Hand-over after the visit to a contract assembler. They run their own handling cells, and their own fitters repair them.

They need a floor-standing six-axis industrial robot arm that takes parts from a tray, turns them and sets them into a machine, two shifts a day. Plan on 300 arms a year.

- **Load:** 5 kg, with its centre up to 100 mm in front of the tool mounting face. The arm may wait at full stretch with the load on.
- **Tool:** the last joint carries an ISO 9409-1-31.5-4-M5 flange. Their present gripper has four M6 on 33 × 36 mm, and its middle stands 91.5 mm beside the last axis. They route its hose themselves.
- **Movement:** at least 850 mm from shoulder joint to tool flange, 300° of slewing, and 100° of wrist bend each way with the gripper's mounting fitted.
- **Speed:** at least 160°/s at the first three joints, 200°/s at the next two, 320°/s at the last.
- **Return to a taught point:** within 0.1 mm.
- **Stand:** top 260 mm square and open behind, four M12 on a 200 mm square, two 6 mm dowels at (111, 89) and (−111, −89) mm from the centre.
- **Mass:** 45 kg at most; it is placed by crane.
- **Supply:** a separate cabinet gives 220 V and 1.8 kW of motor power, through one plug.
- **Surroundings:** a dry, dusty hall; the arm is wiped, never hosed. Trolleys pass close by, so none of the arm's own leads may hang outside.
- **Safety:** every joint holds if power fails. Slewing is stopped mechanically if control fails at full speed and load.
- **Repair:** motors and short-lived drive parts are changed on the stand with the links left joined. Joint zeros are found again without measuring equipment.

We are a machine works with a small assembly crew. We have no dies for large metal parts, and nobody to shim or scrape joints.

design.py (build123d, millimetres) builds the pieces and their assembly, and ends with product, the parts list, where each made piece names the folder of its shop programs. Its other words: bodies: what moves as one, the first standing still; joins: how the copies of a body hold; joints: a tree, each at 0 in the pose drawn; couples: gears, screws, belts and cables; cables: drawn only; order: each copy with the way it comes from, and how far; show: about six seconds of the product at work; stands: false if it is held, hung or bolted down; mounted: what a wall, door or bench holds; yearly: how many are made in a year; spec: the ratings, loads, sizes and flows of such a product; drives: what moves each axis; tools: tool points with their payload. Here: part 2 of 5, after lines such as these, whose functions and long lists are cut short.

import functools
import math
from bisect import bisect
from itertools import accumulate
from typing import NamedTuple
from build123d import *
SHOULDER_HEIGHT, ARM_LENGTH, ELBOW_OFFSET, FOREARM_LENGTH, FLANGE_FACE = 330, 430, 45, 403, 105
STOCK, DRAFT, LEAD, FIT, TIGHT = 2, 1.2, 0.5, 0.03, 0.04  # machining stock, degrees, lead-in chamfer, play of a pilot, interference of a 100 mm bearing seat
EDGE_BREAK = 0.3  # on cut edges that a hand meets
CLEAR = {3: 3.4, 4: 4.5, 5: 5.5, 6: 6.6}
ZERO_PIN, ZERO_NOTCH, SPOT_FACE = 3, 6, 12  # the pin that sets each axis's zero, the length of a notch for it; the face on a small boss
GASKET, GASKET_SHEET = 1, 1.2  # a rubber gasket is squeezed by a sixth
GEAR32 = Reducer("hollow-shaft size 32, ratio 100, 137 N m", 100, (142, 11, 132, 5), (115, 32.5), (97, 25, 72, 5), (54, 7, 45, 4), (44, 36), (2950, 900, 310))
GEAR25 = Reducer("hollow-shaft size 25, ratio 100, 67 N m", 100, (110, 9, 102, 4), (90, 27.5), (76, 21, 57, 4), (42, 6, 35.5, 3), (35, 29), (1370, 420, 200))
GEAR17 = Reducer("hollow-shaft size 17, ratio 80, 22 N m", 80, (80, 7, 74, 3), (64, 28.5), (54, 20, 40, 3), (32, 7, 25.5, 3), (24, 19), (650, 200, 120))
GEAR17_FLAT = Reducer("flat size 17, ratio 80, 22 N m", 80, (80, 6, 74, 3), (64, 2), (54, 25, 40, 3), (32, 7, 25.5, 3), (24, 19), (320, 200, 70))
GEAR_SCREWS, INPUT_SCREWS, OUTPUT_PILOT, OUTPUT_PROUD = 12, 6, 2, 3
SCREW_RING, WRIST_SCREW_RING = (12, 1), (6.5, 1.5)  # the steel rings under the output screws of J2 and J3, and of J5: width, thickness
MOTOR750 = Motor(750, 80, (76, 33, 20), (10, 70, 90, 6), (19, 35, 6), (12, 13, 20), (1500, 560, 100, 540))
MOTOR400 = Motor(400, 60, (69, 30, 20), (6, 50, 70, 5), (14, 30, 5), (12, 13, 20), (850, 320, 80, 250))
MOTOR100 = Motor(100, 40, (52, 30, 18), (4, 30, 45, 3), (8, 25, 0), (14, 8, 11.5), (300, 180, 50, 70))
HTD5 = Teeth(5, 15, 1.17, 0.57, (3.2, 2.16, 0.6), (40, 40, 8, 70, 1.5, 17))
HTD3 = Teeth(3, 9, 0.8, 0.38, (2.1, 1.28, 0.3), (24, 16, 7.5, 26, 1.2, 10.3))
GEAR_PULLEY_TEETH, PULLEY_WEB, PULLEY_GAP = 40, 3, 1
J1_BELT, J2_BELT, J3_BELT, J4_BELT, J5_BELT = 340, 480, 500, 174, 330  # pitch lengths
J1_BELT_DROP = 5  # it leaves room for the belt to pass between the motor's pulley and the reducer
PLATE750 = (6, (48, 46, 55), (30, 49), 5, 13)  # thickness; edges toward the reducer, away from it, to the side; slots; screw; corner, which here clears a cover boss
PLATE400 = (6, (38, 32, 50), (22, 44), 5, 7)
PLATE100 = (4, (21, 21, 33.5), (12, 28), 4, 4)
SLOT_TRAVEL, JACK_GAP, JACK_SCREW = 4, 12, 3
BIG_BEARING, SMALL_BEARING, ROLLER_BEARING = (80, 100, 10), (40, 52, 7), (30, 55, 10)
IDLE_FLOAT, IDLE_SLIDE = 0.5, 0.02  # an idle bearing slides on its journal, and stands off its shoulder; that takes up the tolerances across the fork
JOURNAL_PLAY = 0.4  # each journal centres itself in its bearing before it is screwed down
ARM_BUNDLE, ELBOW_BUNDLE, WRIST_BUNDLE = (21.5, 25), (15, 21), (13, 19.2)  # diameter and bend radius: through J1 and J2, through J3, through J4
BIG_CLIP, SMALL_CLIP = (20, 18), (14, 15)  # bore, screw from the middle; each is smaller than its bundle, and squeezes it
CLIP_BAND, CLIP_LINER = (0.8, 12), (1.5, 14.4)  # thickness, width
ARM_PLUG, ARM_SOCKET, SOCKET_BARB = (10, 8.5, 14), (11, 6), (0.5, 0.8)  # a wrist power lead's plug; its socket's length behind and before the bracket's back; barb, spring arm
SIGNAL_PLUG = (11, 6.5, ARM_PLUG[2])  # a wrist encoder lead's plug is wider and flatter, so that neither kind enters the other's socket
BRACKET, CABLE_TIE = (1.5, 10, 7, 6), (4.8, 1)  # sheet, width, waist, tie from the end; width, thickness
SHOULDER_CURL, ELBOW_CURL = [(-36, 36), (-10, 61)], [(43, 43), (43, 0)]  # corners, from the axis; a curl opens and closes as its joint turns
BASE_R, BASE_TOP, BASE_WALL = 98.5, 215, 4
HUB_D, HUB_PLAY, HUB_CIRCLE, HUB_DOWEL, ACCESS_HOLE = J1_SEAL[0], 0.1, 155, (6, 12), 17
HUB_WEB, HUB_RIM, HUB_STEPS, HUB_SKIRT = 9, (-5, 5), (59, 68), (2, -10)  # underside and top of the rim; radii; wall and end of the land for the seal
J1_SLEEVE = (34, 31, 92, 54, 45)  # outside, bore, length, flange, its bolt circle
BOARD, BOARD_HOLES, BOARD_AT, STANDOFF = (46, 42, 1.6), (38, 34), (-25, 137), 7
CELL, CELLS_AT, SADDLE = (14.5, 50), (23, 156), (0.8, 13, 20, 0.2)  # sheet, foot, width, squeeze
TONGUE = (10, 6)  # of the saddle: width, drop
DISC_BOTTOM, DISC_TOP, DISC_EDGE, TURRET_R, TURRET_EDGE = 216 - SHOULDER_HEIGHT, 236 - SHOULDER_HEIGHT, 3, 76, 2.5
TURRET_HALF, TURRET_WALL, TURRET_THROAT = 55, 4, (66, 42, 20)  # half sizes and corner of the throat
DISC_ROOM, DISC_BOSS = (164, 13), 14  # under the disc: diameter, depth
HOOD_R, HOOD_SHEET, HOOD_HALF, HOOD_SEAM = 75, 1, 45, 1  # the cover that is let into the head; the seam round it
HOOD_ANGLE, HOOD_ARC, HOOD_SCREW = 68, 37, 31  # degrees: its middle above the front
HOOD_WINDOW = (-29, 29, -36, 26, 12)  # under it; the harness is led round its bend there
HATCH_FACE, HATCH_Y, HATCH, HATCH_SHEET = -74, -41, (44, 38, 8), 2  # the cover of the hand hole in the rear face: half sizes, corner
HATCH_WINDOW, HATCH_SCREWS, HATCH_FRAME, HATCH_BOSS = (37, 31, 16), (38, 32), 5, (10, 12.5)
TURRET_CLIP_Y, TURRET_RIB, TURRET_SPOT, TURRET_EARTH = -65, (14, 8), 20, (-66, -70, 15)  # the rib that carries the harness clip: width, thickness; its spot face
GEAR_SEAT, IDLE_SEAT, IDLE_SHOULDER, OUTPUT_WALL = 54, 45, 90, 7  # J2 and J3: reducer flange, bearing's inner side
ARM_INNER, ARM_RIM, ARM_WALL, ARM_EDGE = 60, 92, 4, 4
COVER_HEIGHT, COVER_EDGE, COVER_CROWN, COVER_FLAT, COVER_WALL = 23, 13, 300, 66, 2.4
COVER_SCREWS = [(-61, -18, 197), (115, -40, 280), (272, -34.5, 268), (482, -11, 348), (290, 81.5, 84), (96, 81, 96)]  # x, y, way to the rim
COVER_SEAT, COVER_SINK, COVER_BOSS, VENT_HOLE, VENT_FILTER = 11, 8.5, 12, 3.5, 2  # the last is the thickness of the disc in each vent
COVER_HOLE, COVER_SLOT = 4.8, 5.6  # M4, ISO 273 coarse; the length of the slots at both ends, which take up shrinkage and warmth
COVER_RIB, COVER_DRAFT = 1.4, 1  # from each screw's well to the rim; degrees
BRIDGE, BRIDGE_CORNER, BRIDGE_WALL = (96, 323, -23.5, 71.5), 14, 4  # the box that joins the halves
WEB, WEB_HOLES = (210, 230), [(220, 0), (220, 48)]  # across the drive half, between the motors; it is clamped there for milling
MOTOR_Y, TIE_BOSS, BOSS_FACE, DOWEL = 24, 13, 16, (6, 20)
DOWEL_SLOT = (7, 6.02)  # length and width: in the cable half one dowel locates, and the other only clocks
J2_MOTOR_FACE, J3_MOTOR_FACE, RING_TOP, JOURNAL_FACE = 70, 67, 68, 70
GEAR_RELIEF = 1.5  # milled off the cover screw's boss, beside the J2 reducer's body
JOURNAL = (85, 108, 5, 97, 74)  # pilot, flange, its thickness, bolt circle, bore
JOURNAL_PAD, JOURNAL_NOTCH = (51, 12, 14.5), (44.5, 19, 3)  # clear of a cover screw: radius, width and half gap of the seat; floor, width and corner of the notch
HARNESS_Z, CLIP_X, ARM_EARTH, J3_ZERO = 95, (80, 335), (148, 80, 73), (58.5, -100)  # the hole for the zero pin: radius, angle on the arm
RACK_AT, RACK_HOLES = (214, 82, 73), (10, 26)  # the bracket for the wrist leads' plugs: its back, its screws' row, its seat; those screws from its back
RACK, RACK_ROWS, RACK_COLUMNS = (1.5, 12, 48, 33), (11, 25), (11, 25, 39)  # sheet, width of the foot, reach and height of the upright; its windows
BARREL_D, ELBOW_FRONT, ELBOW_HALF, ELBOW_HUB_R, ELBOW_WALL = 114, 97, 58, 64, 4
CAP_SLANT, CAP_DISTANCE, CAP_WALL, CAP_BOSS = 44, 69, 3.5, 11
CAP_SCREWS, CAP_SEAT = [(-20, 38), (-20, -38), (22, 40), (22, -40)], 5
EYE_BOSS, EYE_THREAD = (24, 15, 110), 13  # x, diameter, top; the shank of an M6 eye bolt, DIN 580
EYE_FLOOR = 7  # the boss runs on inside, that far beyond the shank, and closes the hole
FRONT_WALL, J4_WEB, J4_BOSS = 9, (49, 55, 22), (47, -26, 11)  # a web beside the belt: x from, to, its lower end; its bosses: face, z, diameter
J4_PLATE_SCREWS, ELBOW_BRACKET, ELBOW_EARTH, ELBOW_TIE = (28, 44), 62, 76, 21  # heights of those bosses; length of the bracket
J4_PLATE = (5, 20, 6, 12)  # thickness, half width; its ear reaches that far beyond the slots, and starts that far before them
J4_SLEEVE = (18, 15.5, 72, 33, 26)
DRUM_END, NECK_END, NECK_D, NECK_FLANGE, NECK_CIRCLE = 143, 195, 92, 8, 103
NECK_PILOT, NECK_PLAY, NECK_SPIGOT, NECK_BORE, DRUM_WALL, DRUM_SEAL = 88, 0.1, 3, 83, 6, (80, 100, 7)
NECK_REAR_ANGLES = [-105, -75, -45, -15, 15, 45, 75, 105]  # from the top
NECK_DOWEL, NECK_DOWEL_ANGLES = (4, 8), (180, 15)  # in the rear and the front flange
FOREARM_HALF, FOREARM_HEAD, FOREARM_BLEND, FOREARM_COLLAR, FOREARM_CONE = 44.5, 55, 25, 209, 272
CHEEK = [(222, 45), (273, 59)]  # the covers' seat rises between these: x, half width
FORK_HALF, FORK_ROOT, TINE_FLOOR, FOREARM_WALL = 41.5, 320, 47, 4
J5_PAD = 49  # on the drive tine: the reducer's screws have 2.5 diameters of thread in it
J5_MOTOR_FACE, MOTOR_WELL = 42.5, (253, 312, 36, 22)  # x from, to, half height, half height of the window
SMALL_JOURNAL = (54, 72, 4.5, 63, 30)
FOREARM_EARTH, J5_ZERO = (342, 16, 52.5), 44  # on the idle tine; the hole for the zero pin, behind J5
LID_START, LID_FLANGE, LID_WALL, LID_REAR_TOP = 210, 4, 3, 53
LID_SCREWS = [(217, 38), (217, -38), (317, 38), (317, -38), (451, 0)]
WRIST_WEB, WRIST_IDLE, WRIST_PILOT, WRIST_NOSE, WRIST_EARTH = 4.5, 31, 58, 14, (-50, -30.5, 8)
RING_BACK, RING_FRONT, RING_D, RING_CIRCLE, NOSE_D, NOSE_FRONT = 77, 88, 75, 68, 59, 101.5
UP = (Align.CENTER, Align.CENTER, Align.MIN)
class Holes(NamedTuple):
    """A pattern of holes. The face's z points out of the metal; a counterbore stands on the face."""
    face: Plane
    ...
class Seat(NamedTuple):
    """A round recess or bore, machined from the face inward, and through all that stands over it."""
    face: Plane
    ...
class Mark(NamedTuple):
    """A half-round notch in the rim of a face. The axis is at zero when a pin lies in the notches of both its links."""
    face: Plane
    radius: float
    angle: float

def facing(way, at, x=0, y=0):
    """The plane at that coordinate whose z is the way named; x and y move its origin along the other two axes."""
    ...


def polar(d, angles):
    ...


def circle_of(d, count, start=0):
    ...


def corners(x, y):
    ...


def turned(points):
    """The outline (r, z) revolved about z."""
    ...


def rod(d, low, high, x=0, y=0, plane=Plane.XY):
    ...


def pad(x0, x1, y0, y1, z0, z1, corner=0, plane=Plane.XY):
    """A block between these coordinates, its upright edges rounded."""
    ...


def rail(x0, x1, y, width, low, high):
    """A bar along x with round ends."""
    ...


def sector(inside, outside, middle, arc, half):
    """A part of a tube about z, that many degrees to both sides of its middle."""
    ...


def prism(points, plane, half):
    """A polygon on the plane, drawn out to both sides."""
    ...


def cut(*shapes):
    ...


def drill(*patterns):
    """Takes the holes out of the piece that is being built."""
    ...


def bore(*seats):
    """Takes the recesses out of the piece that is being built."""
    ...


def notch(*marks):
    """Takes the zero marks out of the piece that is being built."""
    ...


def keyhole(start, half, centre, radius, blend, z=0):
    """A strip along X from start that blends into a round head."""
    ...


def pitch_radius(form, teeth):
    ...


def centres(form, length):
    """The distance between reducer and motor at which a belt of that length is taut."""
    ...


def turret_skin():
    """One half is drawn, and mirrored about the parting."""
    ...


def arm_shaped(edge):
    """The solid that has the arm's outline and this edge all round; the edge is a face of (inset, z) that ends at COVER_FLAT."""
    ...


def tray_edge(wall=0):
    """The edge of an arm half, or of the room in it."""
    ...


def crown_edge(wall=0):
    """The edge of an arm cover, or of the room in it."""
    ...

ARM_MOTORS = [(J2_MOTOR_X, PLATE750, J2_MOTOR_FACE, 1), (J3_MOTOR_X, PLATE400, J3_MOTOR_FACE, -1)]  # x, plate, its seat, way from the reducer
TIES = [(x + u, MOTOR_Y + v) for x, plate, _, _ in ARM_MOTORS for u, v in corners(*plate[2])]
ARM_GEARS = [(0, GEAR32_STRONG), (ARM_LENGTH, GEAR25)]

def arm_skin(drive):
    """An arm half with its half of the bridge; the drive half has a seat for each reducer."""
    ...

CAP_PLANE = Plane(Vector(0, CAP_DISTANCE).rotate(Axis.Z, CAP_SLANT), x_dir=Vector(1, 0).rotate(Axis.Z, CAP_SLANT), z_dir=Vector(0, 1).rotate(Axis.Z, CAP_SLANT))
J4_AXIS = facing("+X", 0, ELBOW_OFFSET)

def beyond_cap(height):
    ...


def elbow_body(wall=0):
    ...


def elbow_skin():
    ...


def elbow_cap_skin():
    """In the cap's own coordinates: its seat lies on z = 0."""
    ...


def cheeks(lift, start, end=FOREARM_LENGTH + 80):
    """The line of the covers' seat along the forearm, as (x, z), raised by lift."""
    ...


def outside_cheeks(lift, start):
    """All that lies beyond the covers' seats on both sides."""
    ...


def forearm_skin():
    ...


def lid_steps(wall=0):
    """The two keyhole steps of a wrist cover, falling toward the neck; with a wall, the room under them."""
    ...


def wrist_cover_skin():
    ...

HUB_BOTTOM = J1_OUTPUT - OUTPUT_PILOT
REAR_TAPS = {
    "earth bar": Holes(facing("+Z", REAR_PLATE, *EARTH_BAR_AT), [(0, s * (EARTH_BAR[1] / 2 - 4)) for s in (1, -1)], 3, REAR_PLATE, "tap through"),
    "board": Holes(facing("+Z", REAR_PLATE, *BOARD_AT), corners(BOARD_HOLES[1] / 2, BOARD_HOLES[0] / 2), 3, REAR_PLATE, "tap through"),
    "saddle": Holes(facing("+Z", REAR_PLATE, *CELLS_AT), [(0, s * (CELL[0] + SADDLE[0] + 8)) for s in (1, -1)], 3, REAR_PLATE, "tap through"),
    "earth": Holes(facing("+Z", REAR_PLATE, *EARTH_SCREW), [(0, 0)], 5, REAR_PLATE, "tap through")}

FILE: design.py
def make_cell_saddle():
    """A hat section along x that draws both cells against the rear plate, with a tongue bent over each end."""
    t, foot, width, squeeze = SADDLE
    x, y, z = CELL[1] / 2 + t, CELL[0] + t / 2, CELL[0] + t / 2 - squeeze
    with BuildPart() as saddle:
        with BuildSketch(Plane.YZ):
            with BuildLine():
                FilletPolyline((-y - foot, t / 2), (-y, t / 2), (-y, z), (y, z), (y, t / 2), (y + foot, t / 2), radius=1.5 * t)
            trace(line_width=t)
        extrude(amount=width / 2, both=True)
        with BuildSketch(Plane.XZ):
            with BuildLine():
                FilletPolyline((-x, z - TONGUE[1]), (-x, z), (x, z), (x, z - TONGUE[1]), radius=1.5 * t)
            trace(line_width=t)
        extrude(amount=TONGUE[0] / 2, both=True)
        drill(Holes(facing("+Z", t), REAR_TAPS["saddle"].at, CLEAR[3], t))
    return saddle.part


def make_battery_board():
    with BuildPart() as board:
        with BuildSketch():
            RectangleRounded(BOARD[1], BOARD[0], 2)
            with Locations(*REAR_TAPS["board"].at):
                Circle(1.6, mode=Mode.SUBTRACT)
        extrude(amount=BOARD[2])
    return board.part


def output_holes(gear, face, thick):
    return Holes(face, circle_of(gear.output[2], GEAR_SCREWS), CLEAR[gear.output[3]], thick)


def screw_ring_blank(gear, size):
    """It spreads the load of a reducer's output screws on the casting."""
    with BuildSketch() as blank:
        Circle((gear.output[2] + size[0]) / 2)
        Circle((gear.output[2] - size[0]) / 2, mode=Mode.SUBTRACT)
        with PolarLocations(gear.output[2] / 2, GEAR_SCREWS):
            Circle(CLEAR[gear.output[3]] / 2, mode=Mode.SUBTRACT)
    return blank.sketch


def screw_ring(gear, size):
    with BuildPart() as ring:
        extrude(screw_ring_blank(gear, size), size[1])
    return ring.part


def make_screw_ring_32():
    return screw_ring(GEAR32, SCREW_RING)


def make_screw_ring_25():
    return screw_ring(GEAR25, SCREW_RING)


def make_screw_ring_17():
    return screw_ring(GEAR17_FLAT, WRIST_SCREW_RING)


HUB_TOP, HUB_R, HUB_BORE = OUTPUT_PILOT + HUB_WEB, (HUB_D - HUB_PLAY) / 2, GEAR32.body[0] / 2 + 1
HUB_STEP = (HUB_TOP + HUB_RIM[1]) / 2
HUB = [(J1_SLEEVE[0] / 2, OUTPUT_PILOT), (GEAR32.output[0] / 2, OUTPUT_PILOT), (GEAR32.output[0] / 2, 0, LEAD), (HUB_BORE, 0), (HUB_BORE, HUB_RIM[0], LEAD), (HUB_D / 2 - HUB_SKIRT[0], HUB_RIM[0]),
       (HUB_D / 2 - HUB_SKIRT[0], HUB_SKIRT[1], 0.3), (HUB_R, HUB_SKIRT[1], 1), (HUB_R, HUB_RIM[1], LEAD), (HUB_STEPS[1], HUB_RIM[1]), (HUB_STEPS[1], HUB_STEP, LEAD), (HUB_STEPS[0], HUB_STEP),
       (HUB_STEPS[0], HUB_TOP, LEAD), (J1_SLEEVE[0] / 2, HUB_TOP, LEAD)]
HUB_HOLES = {
    "reducer": output_holes(GEAR32, facing("+Z", HUB_TOP), HUB_WEB),
    "turret": Holes(facing("+Z", HUB_RIM[1]), circle_of(HUB_CIRCLE, 6), CLEAR[6], HUB_RIM[1] - HUB_RIM[0]),
    "dowel": Holes(facing("+Z", HUB_RIM[1]), polar(HUB_CIRCLE, [90]), HUB_DOWEL[0], HUB_DOWEL[1] / 2, "ream"),
    "sleeve": Holes(facing("+Z", HUB_TOP), circle_of(J1_SLEEVE[4], 3), 3, HUB_WEB, "tap through")}


def machined(outline, holes, *marks):
    """A turned piece with its holes."""
    with BuildPart() as piece:
        add(turned(outline))
        drill(*holes.values())
        if marks:
            notch(*marks)
    return piece.part


def make_j1_hub():
    return machined(HUB, HUB_HOLES)


def sleeve_outline(size):
    """A liner that keeps the harness off the spinning bore; its flange stands on z = 0."""
    outside, inside, length, flange, _ = size
    r = outside / 2 - 0.05
    return [(inside / 2, -length, LEAD), (r, -length, LEAD), (r, 0), (flange / 2, 0), (flange / 2, 3, LEAD), (inside / 2, 3, 1)]


def sleeve_holes(size):
    return {"flange": Holes(facing("+Z", 3), circle_of(size[4], 3), CLEAR[3], 3)}


def make_j1_sleeve():
    return machined(sleeve_outline(J1_SLEEVE), sleeve_holes(J1_SLEEVE))


def make_j4_sleeve():
    return machined(sleeve_outline(J4_SLEEVE), sleeve_holes(J4_SLEEVE))


def tie_bracket(reach, rise, screw):
    """An angle that is screwed down at the origin. The harness lies on its upright at x = -reach, and is tied round its waist."""
    t, width, waist, tie = BRACKET
    with BuildPart() as bracket:
        with BuildSketch(Plane.XZ):
            with BuildLine():
                FilletPolyline((width / 2, t / 2), (t / 2 - reach, t / 2), (t / 2 - reach, rise), radius=1.5 * t)
            trace(line_width=t)
        extrude(amount=width / 2, both=True)
        cut(*[pad(-reach - t, 0, sign * waist / 2, sign * width, rise - tie - WAIST / 2, rise - tie + WAIST / 2) for sign in (1, -1)])
        drill(Holes(facing("+Z", t), [(0, 0)], CLEAR[screw], t))
    return bracket.part


WAIST = CABLE_TIE[0] + 0.4
ELBOW_BRACKET_AT = Vector(ELBOW_BRACKET - ELBOW_OFFSET, J4_BOSS[1])  # from the J4 axis
ELBOW_BRACKET_SIZE = (ELBOW_BRACKET_AT.length - WRIST_BUNDLE[0] / 2, ELBOW_TIE, 5)


def make_elbow_bracket():
    return tie_bracket(*ELBOW_BRACKET_SIZE)


def gear_recess(gear, side):
    """The steps that take a reducer's flange, body and output in the side of turret or elbow."""
    flange = GEAR_SEAT - gear.flange[1] - gear.flange[3] - 1.5
    body = GEAR_SEAT - gear.output[1] + OUTPUT_PILOT
    return [Seat(facing("+Z", side), gear.flange[0] + 2, side - flange), Seat(facing("+Z", flange), gear.body[0] + 3, flange - body), Seat(facing("+Z", body), gear.output[0], OUTPUT_PILOT, LEAD)]


def inner_face(gear):
    """Where the heads of the output screws bear."""
    return GEAR_SEAT - gear.output[1] - OUTPUT_WALL


def idle_recess(gear, side):
    """The idle bearing's seat, and the face for the output screws, which are driven through it."""
    return [Seat(facing("-Z", -side), BIG_BEARING[1] - TIGHT, side - IDLE_SEAT, LEAD), Seat(facing("-Z", inner_face(gear) - STOCK), gear.output[2] + 14, STOCK)]


def cored(seat):
    """A seat as cast: it has stock on its wall and floor."""
    return rod(seat.d - 2 * STOCK, STOCK - seat.depth, STOCK + 6, plane=seat.face)


def joint_walls(gear, side):
    """The metal round both recesses."""
    flange, body, _ = gear_recess(gear, side)
    return [rod(flange.d + 10, side - flange.depth - 5, side), rod(body.d + 10, inner_face(gear) - STOCK + 0.5, side), rod(BIG_BEARING[1] + 12, -side, 4 - IDLE_SEAT)]


def joint_cores(gear, side):
    flange, body, _ = gear_recess(gear, side)
    return [cored(flange), cored(body), rod(gear.shaft[0] + 4, 0, side), rod(IDLE_SHOULDER, -side - 8, 0), cored(idle_recess(gear, side)[0])]


def clip_height(size):
    """Of the harness, above the face that its clip is screwed to."""
    return size[0] / 2 + CLIP_LINER[0] + CLIP_BAND[0]


HUB_SEAT, HATCH_SEAT = facing("-Y", HUB_BOTTOM + HUB_RIM[1] - SHOULDER_HEIGHT), facing("-X", HATCH_FACE, HATCH_Y)
HOOD_FRONT, HOOD_MIDDLE, HOOD_REAR = (Plane(Rot(0, 0, HOOD_ANGLE + a) * facing("+X", HOOD_R).location) for a in (-HOOD_SCREW, 0, HOOD_SCREW))
HOOD_HOLES = [Holes(face, [(0, 0)], 4, 8, "tap through") for face in (HOOD_FRONT, HOOD_REAR)]
TURRET_SEATS = {"drive": gear_recess(GEAR32, TURRET_HALF), "idle": idle_recess(GEAR32, TURRET_HALF), "hub": [Seat(facing("-Y", DISC_BOTTOM), HUB_D, HUB_SEAT.origin.Y - DISC_BOTTOM, LEAD)]}
TURRET_HOLES = {"reducer": output_holes(GEAR32, facing("+Z", inner_face(GEAR32) + OUTPUT_WALL), OUTPUT_WALL),
                "hub": Holes(HUB_SEAT, circle_of(HUB_CIRCLE, 6), 6, 10.5, "tap"),
                "dowel": Holes(HUB_SEAT, polar(HUB_CIRCLE, [-90]), HUB_DOWEL[0], HUB_DOWEL[1] / 2 + 1, "ream"),
                "hatch": Holes(HATCH_SEAT, corners(*HATCH_SCREWS), 4, 7.5, "tap"),
                "earth": Holes(facing("-X", *TURRET_EARTH), [(0, 0)], 5, TURRET_RIB[1], "tap through", (SPOT_FACE, STOCK)),
                "clip": Holes(facing("-X", clip_height(BIG_CLIP), TURRET_CLIP_Y, -BIG_CLIP[1]), [(0, 0)], 5, TURRET_RIB[1], "tap through", (TURRET_SPOT, STOCK))}
TURRET_MARKS = [Mark(facing("-Y", DISC_BOTTOM), BASE_R, -90), Mark(facing("-Z", -TURRET_HALF), TURRET_R, 0)]


def hatch_outline(size, grow=0):
    """x from, to, y from, to, corner."""
    x, y, corner = (v + grow for v in size)
    return -x, x, -y, y, corner


def on_hatch(size, low, high, grow=0):
    *edges, corner = hatch_outline(size, grow)
    return pad(*edges, low, high, corner, HATCH_SEAT)


def turret_fittings():
    """The frames and bosses behind hatch and hood, and the clip's rib."""
    (width, thick), rib = TURRET_RIB, TURRET_HOLES["clip"].face
    return [on_hatch(HATCH, -HATCH_FRAME, 0, 2), *[rod(HATCH_BOSS[0], -HATCH_BOSS[1], 0, *p, HATCH_SEAT) for p in TURRET_HOLES["hatch"].at],
            sector(HOOD_R - TURRET_WALL, HOOD_R, HOOD_ANGLE, HOOD_ARC + 3, TURRET_HALF), *[rod(HATCH_BOSS[0], -holes.depth, 0, plane=holes.face) for holes in HOOD_HOLES],
            pad(-width / 2, width / 2, -width / 2, TURRET_HALF, -thick, STOCK, 3, rib)]


@functools.cache
def turret_room():
    r, under, (x, z, corner) = TURRET_R - TURRET_WALL, facing("+Y", DISC_BOTTOM), TURRET_THROAT
    with BuildPart() as room:
        add(pad(-r, r, DISC_TOP - 1, r, TURRET_WALL - TURRET_HALF, TURRET_HALF - TURRET_WALL, 4) & pad(-r, r, -3 * r, r, -TURRET_HALF, TURRET_HALF, r - 0.01))
        add([rod(DISC_ROOM[0], 0, DISC_ROOM[1], plane=under), pad(-x, x, -z, z, 0, DISC_TOP - DISC_BOTTOM + 1, corner, under)])
        cut(*joint_walls(GEAR32, TURRET_HALF), *[rod(DISC_BOSS, -DISC_ROOM[1], STOCK, *p, HUB_SEAT) for p in TURRET_HOLES["hub"].at + TURRET_HOLES["dowel"].at])
        cut(*turret_fittings())
        add([*joint_cores(GEAR32, TURRET_HALF), cored(TURRET_SEATS["hub"][0]), on_hatch(HATCH_WINDOW, -HATCH_FRAME - 1, 5), pad(*HOOD_WINDOW[:4], -10.5, 3, HOOD_WINDOW[4], HOOD_MIDDLE),
             sector(HOOD_R, HOOD_R + 5, HOOD_ANGLE, HOOD_ARC + math.degrees(HOOD_SEAM / HOOD_R), HOOD_HALF + HOOD_SEAM)])
        ear = TURRET_HOLES["earth"]  # it stands on the frame, just inside the hand hole
        cut(rod(SPOT_FACE - 1, -ear.depth, STOCK, plane=ear.face), pad(HATCH_Y - HATCH[0] - TURRET_EARTH[1], 0, -3, 3, -ear.depth, -1, plane=ear.face),
            pad(-HATCH[0], -HATCH_WINDOW[0], -TURRET_EARTH[2] - 3, 3 - TURRET_EARTH[2], -HATCH_BOSS[1], 0, plane=HATCH_SEAT))
    return room.part


def make_turret():
    with BuildPart() as turret:
        add(turret_skin())
        cut(turret_room(), rod(3 * BASE_R, DISC_BOTTOM - 10, DISC_BOTTOM, plane=facing("+Y", 0)), on_hatch(HATCH, 0, 5, LEAD))
        bore(*[s for seats in TURRET_SEATS.values() for s in seats])
        drill(*TURRET_HOLES.values(), *HOOD_HOLES)
        notch(*TURRET_MARKS)
    return turret.part


def hatch_blank():
    with BuildSketch() as blank:
        RectangleRounded(2 * HATCH[0], 2 * HATCH[1], HATCH[2])
        with Locations(*TURRET_HOLES["hatch"].at):
            Circle(CLEAR[4] / 2, mode=Mode.SUBTRACT)
    return blank.sketch


def make_turret_hatch():
    with BuildPart() as hatch:
        extrude(hatch_blank(), HATCH_SHEET)
    return hatch.part


def make_turret_hood():
    with BuildPart() as hood:
        add(sector(HOOD_R, HOOD_R + HOOD_SHEET, HOOD_ANGLE, HOOD_ARC, HOOD_HALF))
        drill(*[Holes(holes.face.offset(HOOD_SHEET), holes.at, CLEAR[4], 2 * HOOD_SHEET) for holes in HOOD_HOLES])
    return hood.part


# ======== Upper arm. Both halves and both covers are drawn on the drive side; those of the cable side are mirrored.

COVER_POINTS = [s[:2] for s in COVER_SCREWS]
DOWELS, TIE_SCREWS = [TIES[3], TIES[5]], [p for k, p in enumerate(TIES) if k not in (3, 5)]
DOWEL_DEPTH = DOWEL[1] / 2 + 1
CLIP_SEATS = [(x, y - clip[1], HARNESS_Z - clip_height(clip)) for x, y, clip in zip(CLIP_X, (SHOULDER_CURL[-1][1], ELBOW_CURL[0][1]), (BIG_CLIP, SMALL_CLIP))]
RACK_SCREWS = [(RACK_AT[0] + x, RACK_AT[1]) for x in RACK_HOLES]
ARM_RAILS = [(x - plate[2][0], x + plate[2][0], MOTOR_Y + sign * plate[2][1], face) for x, plate, face, _ in ARM_MOTORS for sign in (1, -1)]  # they take the motors' heat into the casting
RAIL_FACES = [(x0, x1, y - math.copysign(1, y - MOTOR_Y), z) for x0, x1, y, z in ARM_RAILS]  # the cutter keeps clear of the cover bosses
TIE_SEAT, BOSS_WAY = ARM_INNER + 2, COVER_SCREWS[3][2] - 360
JACK_LUGS = [(x - way * (plate[1][0] + JACK_GAP), way, face) for x, plate, face, way in ARM_MOTORS]  # the face that the tension screw bears on


def on_side(side, inward, z, x=0):
    """The plane at z on the drive side (1) or the cable side (-1), looking outward or inward."""
    return facing("+Z" if side * (-1 if inward else 1) > 0 else "-Z", side * z, x)


def seen(face, points):
    """Points of the side view, in a face's own coordinates."""
    return [(x, y * face.y_dir.Y) for x, y in points]


def side_holes(side, inward, z, points, *rest, **more):
    face = on_side(side, inward, z)
    return Holes(face, seen(face, points), *rest, **more)


ARM_MARK = Mark(on_side(-1, True, ARM_INNER), TURRET_R, -90)
J2_RELIEF = Seat(on_side(1, False, ARM_RIM), GEAR32.body[0] + 2 * GEAR_RELIEF, ARM_RIM - RING_TOP + 1)


def arm_seats(side):
    if side > 0:
        return [Seat(on_side(1, True, GEAR_SEAT, x), gear.body[0], RING_TOP - GEAR_SEAT, LEAD) for x, gear in ARM_GEARS]
    return [Seat(on_side(-1, False, JOURNAL_FACE, x), JOURNAL[0], JOURNAL_FACE - ARM_INNER, LEAD) for x, _ in ARM_GEARS]


def arm_holes(side):
    holes = {"cover": side_holes(side, False, ARM_RIM, COVER_POINTS, 4, 11, "tap"), "dowels": side_holes(side, True, 0, DOWELS if side > 0 else DOWELS[:1], DOWEL[0], DOWEL_DEPTH, "ream")}
    for name, (x, gear), (_, plate, face, _), ties in zip(("J2", "J3"), ARM_GEARS, ARM_MOTORS, (TIES[:4], TIES[4:])):
        if side > 0:
            holes[name + " reducer"] = Holes(on_side(1, True, GEAR_SEAT, x), circle_of(gear.flange[2], GEAR_SCREWS), gear.flange[3], RING_TOP - GEAR_SEAT, "tap through")
            holes[name + " motor"] = side_holes(1, False, face, ties, plate[3], 12, "tap")
        else:
            holes[name + " journal"] = Holes(on_side(-1, False, JOURNAL_FACE, x), circle_of(JOURNAL[3], 6, 30), 5, JOURNAL_FACE - ARM_INNER, "tap through")
    if side > 0:
        holes["ties"] = side_holes(1, True, 0, TIE_SCREWS, 6, 20, "tap")
        holes["clamping"] = side_holes(1, False, ARM_INNER + ARM_WALL, WEB_HOLES, CLEAR[6], ARM_WALL)
    else:
        holes["ties"] = side_holes(-1, False, TIE_SEAT, TIE_SCREWS, CLEAR[6], TIE_SEAT, sink=(11, ARM_INNER + ARM_WALL - TIE_SEAT))
        holes["clamping"] = side_holes(-1, False, ARM_INNER + ARM_WALL, DOWELS, DOWEL[0] - 0.2, ARM_INNER + ARM_WALL)  # they also vent the dowel holes
        for name, (x, y, z), depth in zip(("shoulder clip", "elbow clip", "earth"), (*CLIP_SEATS, ARM_EARTH), (11, 11, 9)):
            holes[name] = side_holes(-1, False, z, [(x, y)], 5, depth, "tap")
        holes["plug bracket"] = side_holes(-1, False, RACK_AT[2], RACK_SCREWS, 5, 9, "tap")
        holes["zero"] = side_holes(-1, False, ARM_INNER + ARM_WALL, [(ARM_LENGTH + x, y) for x, y in polar(2 * J3_ZERO[0], J3_ZERO[1:])], ZERO_PIN, ARM_WALL + 0.5, "ream")
    return holes


def dowel_slot():
    """On the cable half's joint face; it points at the other dowel."""
    (x0, y0), (x1, y1) = DOWELS
    with BuildSketch() as slot:
        with Locations((x1, y1)):
            SlotOverall(*DOWEL_SLOT, rotation=math.degrees(math.atan2(y1 - y0, x1 - x0)))
    return slot.sketch


def cover_bosses():
    """A boss for each cover screw, run out to the rim."""
    return [Pos(x, y) * Rot(0, 0, way) * pad(-COVER_BOSS / 2, 24, -COVER_BOSS / 2, COVER_BOSS / 2, ARM_INNER, ARM_RIM + 10, COVER_BOSS / 2 - 0.5) for x, y, way in COVER_SCREWS]


def arm_pads(drive):
    """What stands up round from the floor and is faced: x, y, diameter, finished height."""
    return [] if drive else [(x, 0, JOURNAL[1] + 4, JOURNAL_FACE) for x, _ in ARM_GEARS] + [(x, y, 12, z) for x, y, z in (*CLIP_SEATS, ARM_EARTH, *[(*p, RACK_AT[2]) for p in RACK_SCREWS])]


@functools.cache
def arm_room(drive):
    x0, x1, y0, y1 = BRIDGE
    w = BRIDGE_WALL
    with BuildPart() as room:
        add([arm_shaped(tray_edge(ARM_WALL)), pad(x0 + w, x1 - w, y0 + w, y1 - w, -STOCK, ARM_RIM, BRIDGE_CORNER - w)])
        cut(*cover_bosses(), *[rod(TIE_BOSS, -5, ARM_INNER + ARM_WALL, *p) for p in TIES], *[rod(d + 0.4, ARM_INNER, z + STOCK, x, y) for x, y, d, z in arm_pads(drive)])
        if drive:
            cut(pad(*WEB, y0, y1, ARM_INNER, ARM_INNER + ARM_WALL), *[rod(gear.flange[0] + 6, ARM_INNER, RING_TOP, x) for x, gear in ARM_GEARS])
            cut(*[rail(a, b, y, TIE_BOSS + 0.4, ARM_INNER, z + STOCK) for a, b, y, z in ARM_RAILS])
            cut(*[pad(x + STOCK * way, x - 7 * way, MOTOR_Y - 7, MOTOR_Y + 7, ARM_INNER, face + 9, 2) for x, way, face in JACK_LUGS])
        add([rod((gear.body[0] if drive else JOURNAL[0]) - 2 * STOCK, GEAR_SEAT - STOCK if drive else ARM_INNER, ARM_RIM, x) for x, gear in ARM_GEARS])
    return room.part


def arm_half(side):
    drive = side > 0
    with BuildPart() as half:
        add(arm_skin(drive))
        cut(arm_room(drive))
        add(pad(-100, ARM_LENGTH + 100, -150, 150, 0, ARM_RIM), mode=Mode.INTERSECT)
        if drive:
            cut(*[rail(x0, x1, y, BOSS_FACE, z, z + STOCK + 1) for x0, x1, y, z in RAIL_FACES])
            cut(*[rod(gear.flange[0] + 2, GEAR_SEAT - 5, GEAR_SEAT, x) for x, gear in ARM_GEARS])
            cut(*[pad(x, x + 3 * way, MOTOR_Y - 10, MOTOR_Y + 10, face - 1.5, face + 10) for x, way, face in JACK_LUGS])
            bore(J2_RELIEF)
        else:
            cut(*[rod(max(d + 1, BOSS_FACE), z, z + STOCK + 1, x, y) for x, y, d, z in arm_pads(drive) if x != ARM_LENGTH])
            with BuildSketch(facing("+Z", JOURNAL_FACE, ARM_LENGTH)):  # the elbow journal's seat stops short of the cover screw's boss
                radius, width, gap = JOURNAL_PAD
                SlotArc(Edge.make_circle(radius, start_angle=BOSS_WAY + gap, end_angle=BOSS_WAY + 360 - gap), width)
                Circle(radius - width / 2 + 1)
            extrude(amount=STOCK + 1, mode=Mode.SUBTRACT)
            extrude(dowel_slot(), DOWEL_DEPTH, dir=(0, 0, 1), mode=Mode.SUBTRACT)
            mirror(about=Plane.XY, mode=Mode.REPLACE)
            notch(ARM_MARK)
        bore(*arm_seats(side))
        drill(*arm_holes(side).values())
    return half.part


def make_arm_drive_half():
    return arm_half(1)


def make_arm_cable_half():
    return arm_half(-1)


COVER_SLOPE = math.tan(math.radians(COVER_DRAFT))

def cover_seats(side):
    return side_holes(side, False, ARM_RIM + COVER_SEAT, COVER_POINTS, COVER_HOLE, COVER_SEAT)


def vents(side):
    return side_holes(side, False, ARM_RIM + COVER_HEIGHT, [(0, 0), (ARM_LENGTH, 0)], VENT_HOLE, COVER_WALL)


@functools.cache
def arm_cover_room():
    """The moulding's inside, with a well and a rib at each screw."""
    grow, rib = COVER_HEIGHT * COVER_SLOPE, COVER_RIB / 2
    web = prism([(-rib, 0), (rib, 0), (rib + grow, COVER_HEIGHT), (-rib - grow, COVER_HEIGHT)], Plane.YZ.offset(12), 12)
    with BuildPart() as room:
        add(arm_shaped(crown_edge(COVER_WALL)))
        with Locations(*[Location((x, y, ARM_RIM), way) for x, y, way in COVER_SCREWS]):
            Cone(COVER_BOSS / 2 - grow, COVER_BOSS / 2, COVER_HEIGHT, align=UP, mode=Mode.SUBTRACT)
            add(web, mode=Mode.SUBTRACT)
    return room.part


@functools.cache
def arm_cover_holes():
    """The screws' holes, narrowest under the heads; the two beyond the axes are slots along the arm."""
    grow = 2 * COVER_SEAT * COVER_SLOPE
    with BuildPart() as holes:
        for x, y in COVER_POINTS:
            with BuildSketch(facing("+Z", ARM_RIM, x, y)):
                Circle((COVER_HOLE + grow) / 2) if 0 < x < ARM_LENGTH else SlotOverall(COVER_SLOT + grow, COVER_HOLE + grow)
            extrude(amount=COVER_SEAT, taper=COVER_DRAFT)
    return holes.part


def arm_cover(side):
    sink, rest = COVER_SINK / 2, COVER_HEIGHT - COVER_SEAT
    well = turned([(0, COVER_SEAT), (sink, COVER_SEAT), (sink + rest * COVER_SLOPE, COVER_HEIGHT), (0, COVER_HEIGHT)])
    with BuildPart() as cover:
        add(arm_shaped(crown_edge()))
        cut(arm_cover_room())
        cut(arm_cover_holes())
        with Locations(*[(*p, ARM_RIM) for p in COVER_POINTS]):
            add(well, mode=Mode.SUBTRACT)
        drill(vents(1))
        if side < 0:
            mirror(about=Plane.XY, mode=Mode.REPLACE)
    return cover.part


def make_arm_drive_cover():
    return arm_cover(1)


def make_arm_cable_cover():
    return arm_cover(-1)


RACK_WINDOWS = [(y, z) for z in RACK_ROWS for y in RACK_COLUMNS]


def make_plug_bracket():
    """An angle with its foot on z = 0 and its back on x = 0."""
    t, width = RACK[:2]
    with BuildPart() as bracket:
        with BuildSketch(Plane.XZ):
            with BuildLine():
                FilletPolyline((RACK_HOLES[1] + width / 2, t / 2), (t / 2, t / 2), (t / 2, 3 * t), radius=1.5 * t)
            trace(line_width=t)
        extrude(amount=width / 2, both=True)
        extrude(Plane.YZ * rack_upright(), t, dir=(1, 0, 0))
        drill(Holes(facing("+Z", t), [(x, 0) for x in RACK_HOLES], CLEAR[5], t))
    return bracket.part


def rack_upright():
    """Its corner is cut back under the cover."""
    t, width, reach, height = RACK
    with BuildSketch() as upright:
        Polygon((-width / 2, 2 * t + 1), (reach, 2 * t + 1), (reach, height), (height - RACK_ROWS[1] - width / 2, height), (-width / 2, RACK_ROWS[1]), align=None)
        for row, plug in zip(RACK_ROWS, (ARM_PLUG, SIGNAL_PLUG)):
            with Locations(*[(column, row) for column in RACK_COLUMNS]):
                Rectangle(plug[0] + 0.2, plug[1] + 0.2, mode=Mode.SUBTRACT)
    return upright.sketch


def journal_outline(size, bearing, play, shoulder, neck, tip):
    """A hollow idle journal; its flange stands on z = 0. Pilot, neck and bearing seat end at these depths."""
    pilot, flange, thick, _, inside = size
    r, seat = (pilot - play) / 2, (bearing[0] - IDLE_SLIDE) / 2
    step = min(r, bearing[0] / 2 + (bearing[1] - bearing[0]) / 8)
    necked = [(r, -shoulder, LEAD)] if neck == shoulder else [(step, -neck), (step, -shoulder), (r, -shoulder, LEAD)]
    return [(inside / 2, -tip, 1), (seat, -tip, LEAD), (seat, -neck), *necked, (r, 0), (flange / 2, 0), (flange / 2, thick, LEAD), (inside / 2, thick, 2)]


BIG_STEP = JOURNAL_FACE - IDLE_SEAT - BIG_BEARING[2] - IDLE_FLOAT
ARM_JOURNAL = journal_outline(JOURNAL, BIG_BEARING, JOURNAL_PLAY, BIG_STEP, BIG_STEP, JOURNAL_FACE - IDLE_SEAT)
ARM_JOURNAL_HOLES = {"flange": Holes(facing("+Z", JOURNAL[2]), circle_of(JOURNAL[3], 6, 30), CLEAR[5], JOURNAL[2])}
WRIST_JOURNAL = journal_outline(SMALL_JOURNAL, SMALL_BEARING, JOURNAL_PLAY, TINE_FLOOR - FORK_HALF, TINE_FLOOR - WRIST_IDLE - SMALL_BEARING[2] - IDLE_FLOAT, TINE_FLOOR - WRIST_IDLE)
WRIST_JOURNAL_HOLES = {"flange": Holes(facing("+Z", SMALL_JOURNAL[2]), circle_of(SMALL_JOURNAL[3], 4, 45), CLEAR[4], SMALL_JOURNAL[2])}


def make_arm_journal():
    floor, width, corner = JOURNAL_NOTCH
    with BuildPart() as journal:
        add(machined(ARM_JOURNAL, ARM_JOURNAL_HOLES))
        cut(Rot(0, 0, -BOSS_WAY) * pad(floor, JOURNAL[1], -width / 2, width / 2, 0, JOURNAL[2], corner))
    return journal.part


def make_wrist_journal():
    return machined(WRIST_JOURNAL, WRIST_JOURNAL_HOLES)


# ======== Pulleys and motor plates

def groove_arcs(form, teeth):
    """The HTD groove on x, anticlockwise from land to land: over a tip, round the bottom and over the next tip. Each arc is three points."""
    r, (width, depth, tip) = pitch_radius(form, teeth) - form.land, form.groove
    bottom, between = Vector(r - depth + width / 2, 0), width / 2 + tip
    centre = Vector(r - tip, 0).rotate(Axis.Z, math.degrees(math.acos(((r - tip) ** 2 + bottom.X ** 2 - between ** 2) / (2 * (r - tip) * bottom.X))))
    flank, land = centre + (bottom - centre) * tip / between, centre * r / (r - tip)
    leaving = [flank, centre + ((flank + land) / 2 - centre).normalized() * tip, land]
    entering = [Vector(p.X, -p.Y) for p in leaving[::-1]]
    return [entering, [entering[-1], Vector(r - depth, 0), flank], leaving]


def toothed(form, teeth):
    """The section of a pulley, its first groove on x."""
    arcs, step = groove_arcs(form, teeth), 360 / teeth
    start, end = arcs[0][0], arcs[-1][-1]
    land = [end, Vector(end.length, 0).rotate(Axis.Z, step / 2), start.rotate(Axis.Z, step)]
    return Face(Wire([Edge.make_three_point_arc(*[p.rotate(Axis.Z, k * step) for p in arc]) for k in range(teeth) for arc in (*arcs, land)]))


def pulley_outline(gear, form, wider=0, over=0):
    """A reducer's pulley: it seats on the input end at z = 0, and its skirt is centred on the hub."""
    r, low, pilot = pitch_radius(form, GEAR_PULLEY_TEETH) - form.land, PULLEY_GAP - gear.hub[1], gear.hub[0] / 2
    high, dish = low + form.width + 2 + wider, max(pilot, r - 7)
    return [(gear.shaft[1] / 2, 0), (pilot, 0), (pilot, low, 0.3), (r + over, low), (r + over, high), (dish, high, 0.3), (dish, PULLEY_WEB), (gear.shaft[1] / 2, PULLEY_WEB)]


def pulley_holes(gear):
    return {"web": Holes(facing("+Z", PULLEY_WEB), circle_of(gear.hub[2], INPUT_SCREWS), CLEAR[gear.hub[3]], PULLEY_WEB)}


def gear_pulley(gear, form, wider=0):
    with BuildPart() as pulley:
        add(machined(pulley_outline(gear, form, wider, over=1), pulley_holes(gear)))
        extrude(toothed(form, GEAR_PULLEY_TEETH), 2 * form.width, both=True, mode=Mode.INTERSECT)
    return pulley.part


def make_pulley_32():
    return gear_pulley(GEAR32, HTD5, J1_BELT_DROP)


def make_pulley_25():
    return gear_pulley(GEAR25, HTD5)


def make_pulley_17():
    return gear_pulley(GEAR17, HTD3)


def plate_blank(plate):
    """A motor plate, with x toward the reducer; its slots let the belt be tensioned."""
    _, (near, far, side), slots, screw, corner = plate
    with BuildSketch() as blank:
        with Locations(((near - far) / 2, 0)):
            RectangleRounded(near + far, 2 * side, corner)
        with Locations(*corners(*slots)):
            SlotCenterToCenter(SLOT_TRAVEL, CLEAR[screw], mode=Mode.SUBTRACT)
    return blank.sketch


J4_MOTOR_Y = ELBOW_OFFSET - centres(HTD3, J4_BELT)


def j4_plate_blank():
    """Its ear passes beside the harness."""
    (_, half, beyond, before), row = J4_PLATE, J4_BOSS[1]
    first, last = (y - J4_MOTOR_Y for y in J4_PLATE_SCREWS)
    end = last + beyond + SLOT_TRAVEL / 2
    with BuildSketch() as blank:
        Polygon((-half, -half), (first - before - beyond, -half), (first - before, row - beyond), (end, row - beyond), (end, row + 3), (last, 4 - half), (half, -8), (half, half), (-half, half), align=None)
        fillet(blank.vertices(), 4)
        with Locations((first, row), (last, row)):
            SlotCenterToCenter(SLOT_TRAVEL, CLEAR[5], mode=Mode.SUBTRACT)
    return blank.sketch


def plate_features(motor, thick):
    """The motor's pilot bore and its four screws."""
    return Seat(facing("-Z", 0), motor.flange[1], thick, 0.3), Holes(facing("-Z", 0), circle_of(motor.flange[2], 4, 45), motor.flange[3], thick, "tap through")


def jack_hole(motor, plate):
    return Holes(facing("+X", plate[1][0], 0, plate[0] / 2), [(0, 0)], JACK_SCREW, plate[1][0] - motor.flange[1] / 2 + 0.2, "tap through")


def motor_plate(blank, motor, thick, *more):
    pilot, screws = plate_features(motor, thick)
    with BuildPart() as plate:
        extrude(blank, thick, dir=(0, 0, 1))
        bore(pilot)
        drill(screws, *more)
    return plate.part


def make_motor_plate_80():
    return motor_plate(plate_blank(PLATE750), MOTOR750, PLATE750[0], jack_hole(MOTOR750, PLATE750))


def make_motor_plate_60():
    return motor_plate(plate_blank(PLATE400), MOTOR400, PLATE400[0], jack_hole(MOTOR400, PLATE400))


def make_j4_motor_plate():
    return motor_plate(j4_plate_blank(), MOTOR100, J4_PLATE[0])


def make_j5_motor_plate():
    return motor_plate(plate_blank(PLATE100), MOTOR100, PLATE100[0])


# ======== Elbow

J4_FRONT = facing("+X", ELBOW_FRONT, ELBOW_OFFSET)
ELBOW_SEATS = {"drive": gear_recess(GEAR25, ELBOW_HALF), "idle": idle_recess(GEAR25, ELBOW_HALF), "front": [Seat(J4_FRONT, GEAR17.body[0], FRONT_WALL, LEAD)]}
J4_BOSSES = {"J4 motor": J4_PLATE_SCREWS, "bracket": [ELBOW_BRACKET], "earth": [ELBOW_EARTH]}
ELBOW_HOLES = {
    "reducer": output_holes(GEAR25, facing("+Z", inner_face(GEAR25) + OUTPUT_WALL), OUTPUT_WALL),
    "J4 reducer": Holes(J4_FRONT, circle_of(GEAR17.flange[2], GEAR_SCREWS), GEAR17.flange[3], FRONT_WALL, "tap through"),
    **{name: Holes(facing("-X", J4_BOSS[0], 0, J4_BOSS[1]), [(y, 0) for y in heights], 5, J4_WEB[1] - J4_BOSS[0], "tap through", (SPOT_FACE, STOCK)) for name, heights in J4_BOSSES.items()},
    "zero": Holes(facing("-Z", -ELBOW_HALF), polar(2 * J3_ZERO[0], [-90 - J3_ZERO[1]]), ZERO_PIN, 5, "ream"),
    "cap": Holes(CAP_PLANE, [(x, y) for x, y in CAP_SCREWS], 4, 9, "tap"),
    "eye": Holes(facing("+Y", EYE_BOSS[2], EYE_BOSS[0]), [(0, 0)], 6, EYE_THREAD + 0.5, "tap")}
ELBOW_MARK = Mark(J4_FRONT, BARREL_D / 2, -90)


def cap_bosses(low, high, plane):
    r = CAP_BOSS / 2
    return [pad(x - r, x + r, y - math.copysign(r, y), 2 * y, low, high, r - 0.5, plane) for x, y in CAP_SCREWS]


@functools.cache
def elbow_room():
    with BuildPart() as room:
        add(elbow_body(ELBOW_WALL))
        add(rod(2 * (ELBOW_HUB_R - ELBOW_WALL - 1), 9 - ELBOW_HALF, ELBOW_HALF - 9))
        cut(*joint_walls(GEAR25, ELBOW_HALF))
        (back, front, low), (face, z, boss) = J4_WEB, J4_BOSS
        cut(pad(ELBOW_FRONT - FRONT_WALL, 150, -100, 150, -100, 100), pad(back, front, low, 150, -100, z + boss / 2 - 0.5),
            *[rod(boss, face - STOCK, front, y, z, facing("+X", 0)) for heights in J4_BOSSES.values() for y in heights])
        cut(*cap_bosses(-14, 20, CAP_PLANE), rod(EYE_BOSS[1], EYE_BOSS[2] - EYE_THREAD - EYE_FLOOR, EYE_BOSS[2], plane=facing("+Y", 0, EYE_BOSS[0])))
        add([*joint_cores(GEAR25, ELBOW_HALF), rod(GEAR17.body[0] - 2 * STOCK, ELBOW_FRONT - FRONT_WALL - 1, ELBOW_FRONT + 8, plane=J4_AXIS)])
    return room.part


def make_elbow():
    with BuildPart() as elbow:
        add(elbow_skin())
        cut(elbow_room())
        cut(beyond_cap(0), rod(2 * BARREL_D, 0, 20, plane=J4_FRONT))
        bore(*[s for seats in ELBOW_SEATS.values() for s in seats])
        drill(*ELBOW_HOLES.values())
        notch(ELBOW_MARK)
    return elbow.part


CAP_HOLES = {"screws": Holes(facing("+Z", CAP_SEAT), CAP_SCREWS, CLEAR[4], CAP_SEAT, sink=(8, 25))}


@functools.cache
def elbow_cap_room():
    with BuildPart() as room:
        add(elbow_body(CAP_WALL))
        add(beyond_cap(-5), mode=Mode.INTERSECT)
        cut(*cap_bosses(-20, 50, CAP_PLANE))
    return room.part.solid().transform_shape(CAP_PLANE.offset(GASKET).forward_transform)


def make_elbow_cap():
    with BuildPart() as cap:
        add(elbow_cap_skin())
        cut(elbow_cap_room(), pad(-200, 200, -200, 200, -10, 0))
        drill(*CAP_HOLES.values())
    return cap.part


def gasket_blank():
    """The elbow's rim at the cap, in arcs, with an eye at each screw."""
    def rim(wall):
        edge = (elbow_body(wall) & Face.make_rect(400, 400, CAP_PLANE.offset(GASKET / 2))).faces()[0].outer_wire()
        points = [CAP_PLANE.to_local_coords(edge.position_at(k / 40)) for k in range(40)]
        points = [Vector(p.X, p.Y) for p in points + points[:1]]
        face = Face(Wire([Edge.make_three_point_arc(*points[k:k + 3]) for k in range(0, 40, 2)]))
        return face if face.normal_at().Z > 0 else -face
    outer, inner = rim(0), rim(ELBOW_WALL)
    with BuildSketch() as opening:
        add(inner)
        with Locations(*[(x, y + math.copysign(10, y)) for x, y in CAP_SCREWS]):
            SlotCenterToCenter(20, CAP_BOSS, 90, mode=Mode.SUBTRACT)
    with BuildSketch() as blank:
        add(outer)
        add(opening.sketch, mode=Mode.SUBTRACT)
        with Locations(*CAP_SCREWS):
            Circle(CLEAR[4] / 2, mode=Mode.SUBTRACT)
    return blank.sketch


def make_cap_gasket():
    with BuildPart() as gasket:
        extrude(gasket_blank(), GASKET_SHEET, dir=(0, 0, 1))
    return gasket.part


# ======== Drum, neck and forearm

J4_OUTPUT = ELBOW_FRONT + GEAR17.output[1]
DRUM_FLOOR = J4_OUTPUT + DRUM_WALL
DRUM = [(J4_SLEEVE[0] / 2, J4_OUTPUT), (GEAR17.output[0] / 2, J4_OUTPUT), (GEAR17.output[0] / 2, J4_OUTPUT - OUTPUT_PILOT, LEAD), (DRUM_SEAL[1] / 2 - 2, J4_OUTPUT - OUTPUT_PILOT),
        (DRUM_SEAL[1] / 2 - 2, ELBOW_FRONT + 1 + DRUM_SEAL[2]), (DRUM_SEAL[1] / 2, ELBOW_FRONT + 1 + DRUM_SEAL[2]), (DRUM_SEAL[1] / 2, ELBOW_FRONT + 1, LEAD), (BARREL_D / 2, ELBOW_FRONT + 1, 0.3),
        (BARREL_D / 2, DRUM_END, 0.3), (NECK_PILOT / 2, DRUM_END, LEAD), (NECK_PILOT / 2, DRUM_FLOOR), (J4_SLEEVE[0] / 2, DRUM_FLOOR, LEAD)]
REAR_DOWEL, FRONT_DOWEL = (polar(NECK_CIRCLE, [angle]) for angle in NECK_DOWEL_ANGLES)


def dowel_hole(face, at, spare):
    """For a neck dowel: it bottoms in the neck, and has room to spare in the other piece."""
    return Holes(face, [(x, y * sum(face.z_dir)) for x, y in at], NECK_DOWEL[0], NECK_DOWEL[1] / 2 + spare, "ream")


DRUM_MARK = Mark(facing("-Z", ELBOW_FRONT + 1), BARREL_D / 2, 90)
DRUM_HOLES = {"reducer": output_holes(GEAR17, facing("+Z", DRUM_FLOOR), DRUM_WALL),
              "sleeve": Holes(facing("+Z", DRUM_FLOOR), circle_of(J4_SLEEVE[4], 3, 15), 3, DRUM_WALL, "tap through"),
              "neck": Holes(facing("+Z", DRUM_END), polar(NECK_CIRCLE, NECK_REAR_ANGLES), 5, 10, "tap"),
              "dowel": dowel_hole(facing("+Z", DRUM_END), REAR_DOWEL, 1)}
NECK_WAIST, SPIGOT_R = (DRUM_END + NECK_FLANGE, NECK_END - NECK_FLANGE), (NECK_PILOT - NECK_PLAY) / 2
NECK = [(NECK_BORE / 2, DRUM_END - NECK_SPIGOT, LEAD), (SPIGOT_R, DRUM_END - NECK_SPIGOT, LEAD), (SPIGOT_R, DRUM_END), (BARREL_D / 2, DRUM_END, 0.3), (BARREL_D / 2, NECK_WAIST[0], EDGE_BREAK),
        (NECK_D / 2, NECK_WAIST[0]), (NECK_D / 2, NECK_WAIST[1]), (BARREL_D / 2, NECK_WAIST[1], EDGE_BREAK), (BARREL_D / 2, NECK_END, 0.3), (SPIGOT_R, NECK_END),
        (SPIGOT_R, NECK_END + NECK_SPIGOT, LEAD), (NECK_BORE / 2, NECK_END + NECK_SPIGOT, LEAD)]
NECK_HOLES = {"drum": Holes(facing("-Z", DRUM_END), polar(NECK_CIRCLE, NECK_REAR_ANGLES), CLEAR[5], NECK_FLANGE), "drum dowel": dowel_hole(facing("-Z", DRUM_END), REAR_DOWEL, 0),
              "forearm": Holes(facing("+Z", NECK_END), circle_of(NECK_CIRCLE, 12), CLEAR[5], NECK_FLANGE), "forearm dowel": dowel_hole(facing("+Z", NECK_END), FRONT_DOWEL, 0)}


def make_drum():
    return machined(DRUM, DRUM_HOLES, DRUM_MARK)


def make_neck():
    return machined(NECK, NECK_HOLES)


J5_MOTOR_X = FOREARM_LENGTH - centres(HTD3, J5_BELT)
TINE_CAST, LEDGE = TINE_FLOOR + 1.5, J5_MOTOR_FACE - 7.5
PLATE_POCKET = (J5_MOTOR_X - PLATE100[1][1] - SLOT_TRAVEL, MOTOR_WELL[1] - 0.5, 1 - MOTOR_WELL[2], MOTOR_WELL[2] - 1)
FOREARM_SEATS = {
    "drive": [Seat(on_side(1, False, J5_PAD + 1.5, FOREARM_LENGTH), GEAR17_FLAT.flange[0] + 4, 1.5), Seat(on_side(1, False, J5_PAD, FOREARM_LENGTH), GEAR17_FLAT.body[0], J5_PAD - FORK_HALF, LEAD)],
    "idle": [Seat(on_side(-1, False, TINE_CAST, FOREARM_LENGTH), SMALL_JOURNAL[1] + 2, TINE_CAST - TINE_FLOOR), Seat(on_side(-1, False, TINE_FLOOR, FOREARM_LENGTH), SMALL_JOURNAL[0], TINE_FLOOR - FORK_HALF, LEAD)],
    "neck": [Seat(facing("-X", NECK_END), NECK_PILOT, NECK_SPIGOT + 1, LEAD)]}


def lid_holes(side, lift, *rest, **more):
    """The cover screws: two on the low part of the seat, three on the high part."""
    return [side_holes(side, False, z + lift, [p for p in LID_SCREWS if (p[0] > CHEEK[0][0]) == high], *rest, **more) for high, (_, z) in enumerate(CHEEK)]


FOREARM_HOLES = {
    "neck": Holes(facing("-X", NECK_END), circle_of(NECK_CIRCLE, 12), 5, 9, "tap"),
    "dowel": dowel_hole(facing("-X", NECK_END), FRONT_DOWEL, 1),
    "earth": side_holes(-1, False, FOREARM_EARTH[2], [FOREARM_EARTH[:2]], 5, 7, "tap", (SPOT_FACE, STOCK)),
    "zero": side_holes(-1, False, TINE_CAST, [(FOREARM_LENGTH - J5_ZERO, 0)], ZERO_PIN, TINE_CAST - FORK_HALF + 0.5, "ream"),
    "reducer": Holes(on_side(1, False, J5_PAD, FOREARM_LENGTH), circle_of(GEAR17_FLAT.flange[2], GEAR_SCREWS, 15), GEAR17_FLAT.flange[3], J5_PAD - FORK_HALF, "tap through"),
    "motor": Holes(on_side(1, False, J5_MOTOR_FACE, J5_MOTOR_X), corners(*PLATE100[2]), PLATE100[3], J5_MOTOR_FACE - LEDGE, "tap through"),
    "journal": Holes(on_side(-1, False, TINE_FLOOR, FOREARM_LENGTH), WRIST_JOURNAL_HOLES["flange"].at, 4, TINE_FLOOR - FORK_HALF, "tap through"),
    **dict(zip(("drive cover rear", "drive cover", "idle cover rear", "idle cover"), lid_holes(1, 0, 4, 7.5, "tap") + lid_holes(-1, 0, 4, 7.5, "tap")))}


@functools.cache
def forearm_room():
    x0, x1, well, window = MOTOR_WELL
    half, root, (xa, za) = FOREARM_HALF - FOREARM_WALL + 0.5, FORK_ROOT - FOREARM_WALL, CHEEK[0]
    with BuildPart() as tray:
        extrude(keyhole(x0, FOREARM_HALF - FOREARM_WALL, FOREARM_LENGTH, FOREARM_HEAD - FOREARM_WALL, FOREARM_BLEND, TINE_CAST), 20, dir=(0, 0, 1))
        cut(*[Pos(x, y) * Rot(0, 0, math.copysign(90, y) if y else 0) * pad(-5, 20, -5, 5, 0, 100, 4.5) for x, y in LID_SCREWS[2:]])
        mirror(about=Plane.XY)
        cut(rod(GEAR17_FLAT.flange[0] + 2, 0, J5_PAD + 1.5, FOREARM_LENGTH))
    with BuildPart() as room:
        add(prism([(FOREARM_COLLAR - 1, za - 7), (xa, za - 5), (x0 + 1, TINE_FLOOR), (x0 + 1, LEDGE), (root, LEDGE), (root, -FORK_HALF),
                   (x0 + 1, -FORK_HALF), (x0 + 1, -TINE_FLOOR), (xa, 5 - za), (FOREARM_COLLAR - 1, 7 - za)], Plane.XZ, half))
        cut(*[pad(y - 9, y + 9, z - 12, z + 12, NECK_END, xa + 3, 5, Plane.YZ) for y, z in corners(half, za - 5)])  # corners for the rear cover screws
        add(facing("+X", 0).location * turned([(0, FOREARM_COLLAR + 1), (BARREL_D / 2 - FOREARM_WALL - 2.5, FOREARM_COLLAR + 1), (half - 1, FOREARM_CONE - 6), (0, FOREARM_CONE - 6)]) & pad(0, root, -60, 60, -26, 26))
        add([rod(NECK_PILOT - 2 * STOCK, NECK_END - 10, FOREARM_COLLAR, plane=facing("+X", 0)), tray.part,
             pad(x0, x1, -well, well, J5_MOTOR_FACE + 1.5, 60, 5), pad(x0, x1, -window, window, 0, 60, 5), pad(x0, x1, -well, well, -60, 0, 5),
             pad(FORK_ROOT, FOREARM_LENGTH + 80, -FORK_HALF, FORK_HALF, -80, 80, 6, Plane.XZ),
             rod(GEAR17_FLAT.body[0] - 2 * STOCK, 0, 60, FOREARM_LENGTH), rod(SMALL_JOURNAL[0] - 2 * STOCK, -60, 0, FOREARM_LENGTH)])
        cut(rod(SPOT_FACE - 1, -FOREARM_EARTH[2] - STOCK, -TINE_FLOOR, *FOREARM_EARTH[:2]))
    return room.part


def make_forearm():
    with BuildPart() as forearm:
        add(forearm_skin())
        cut(forearm_room())
        cut(*outside_cheeks(0, FOREARM_COLLAR), rod(2 * BARREL_D, NECK_END - 10, NECK_END, plane=facing("+X", 0)), pad(*PLATE_POCKET, J5_MOTOR_FACE, TINE_CAST, 6.5))
        bore(*[s for seats in FOREARM_SEATS.values() for s in seats])
        drill(*FOREARM_HOLES.values())
    return forearm.part


LID_SEAT = LID_FLANGE - 0.5
LID_HOLES = dict(zip(("rear", "front"), lid_holes(1, LID_SEAT, CLEAR[4], LID_SEAT, sink=(9, 1.5))))


def under_lid(lift):
    line = cheeks(lift, LID_START - 10)
    return prism([*line, (line[-1][0], 0), (line[0][0], 0)], Plane.XZ, 100)


@functools.cache
def wrist_cover_room():
    with BuildPart() as room:
        add([lid_steps(LID_WALL), under_lid(-STOCK)])
    return room.part


def make_wrist_cover():
    with BuildPart() as cover:
        add(wrist_cover_skin())
        cut(lid_steps(LID_WALL), under_lid(0))
        drill(*LID_HOLES.values())
    return cover.part


# ======== Wrist. The round pieces of J6 have their z along that axis, measured from J5.

J5_SEAT = J5_PAD + GEAR17_FLAT.flange[1]
J5_OUTPUT = J5_SEAT - GEAR17_FLAT.output[1]
RING_SCREWS = circle_of(RING_CIRCLE, 12)
UNIT_SCREWS = RING_SCREWS[::3]  # these four hold the J6 unit together; the others pass on into the wrist
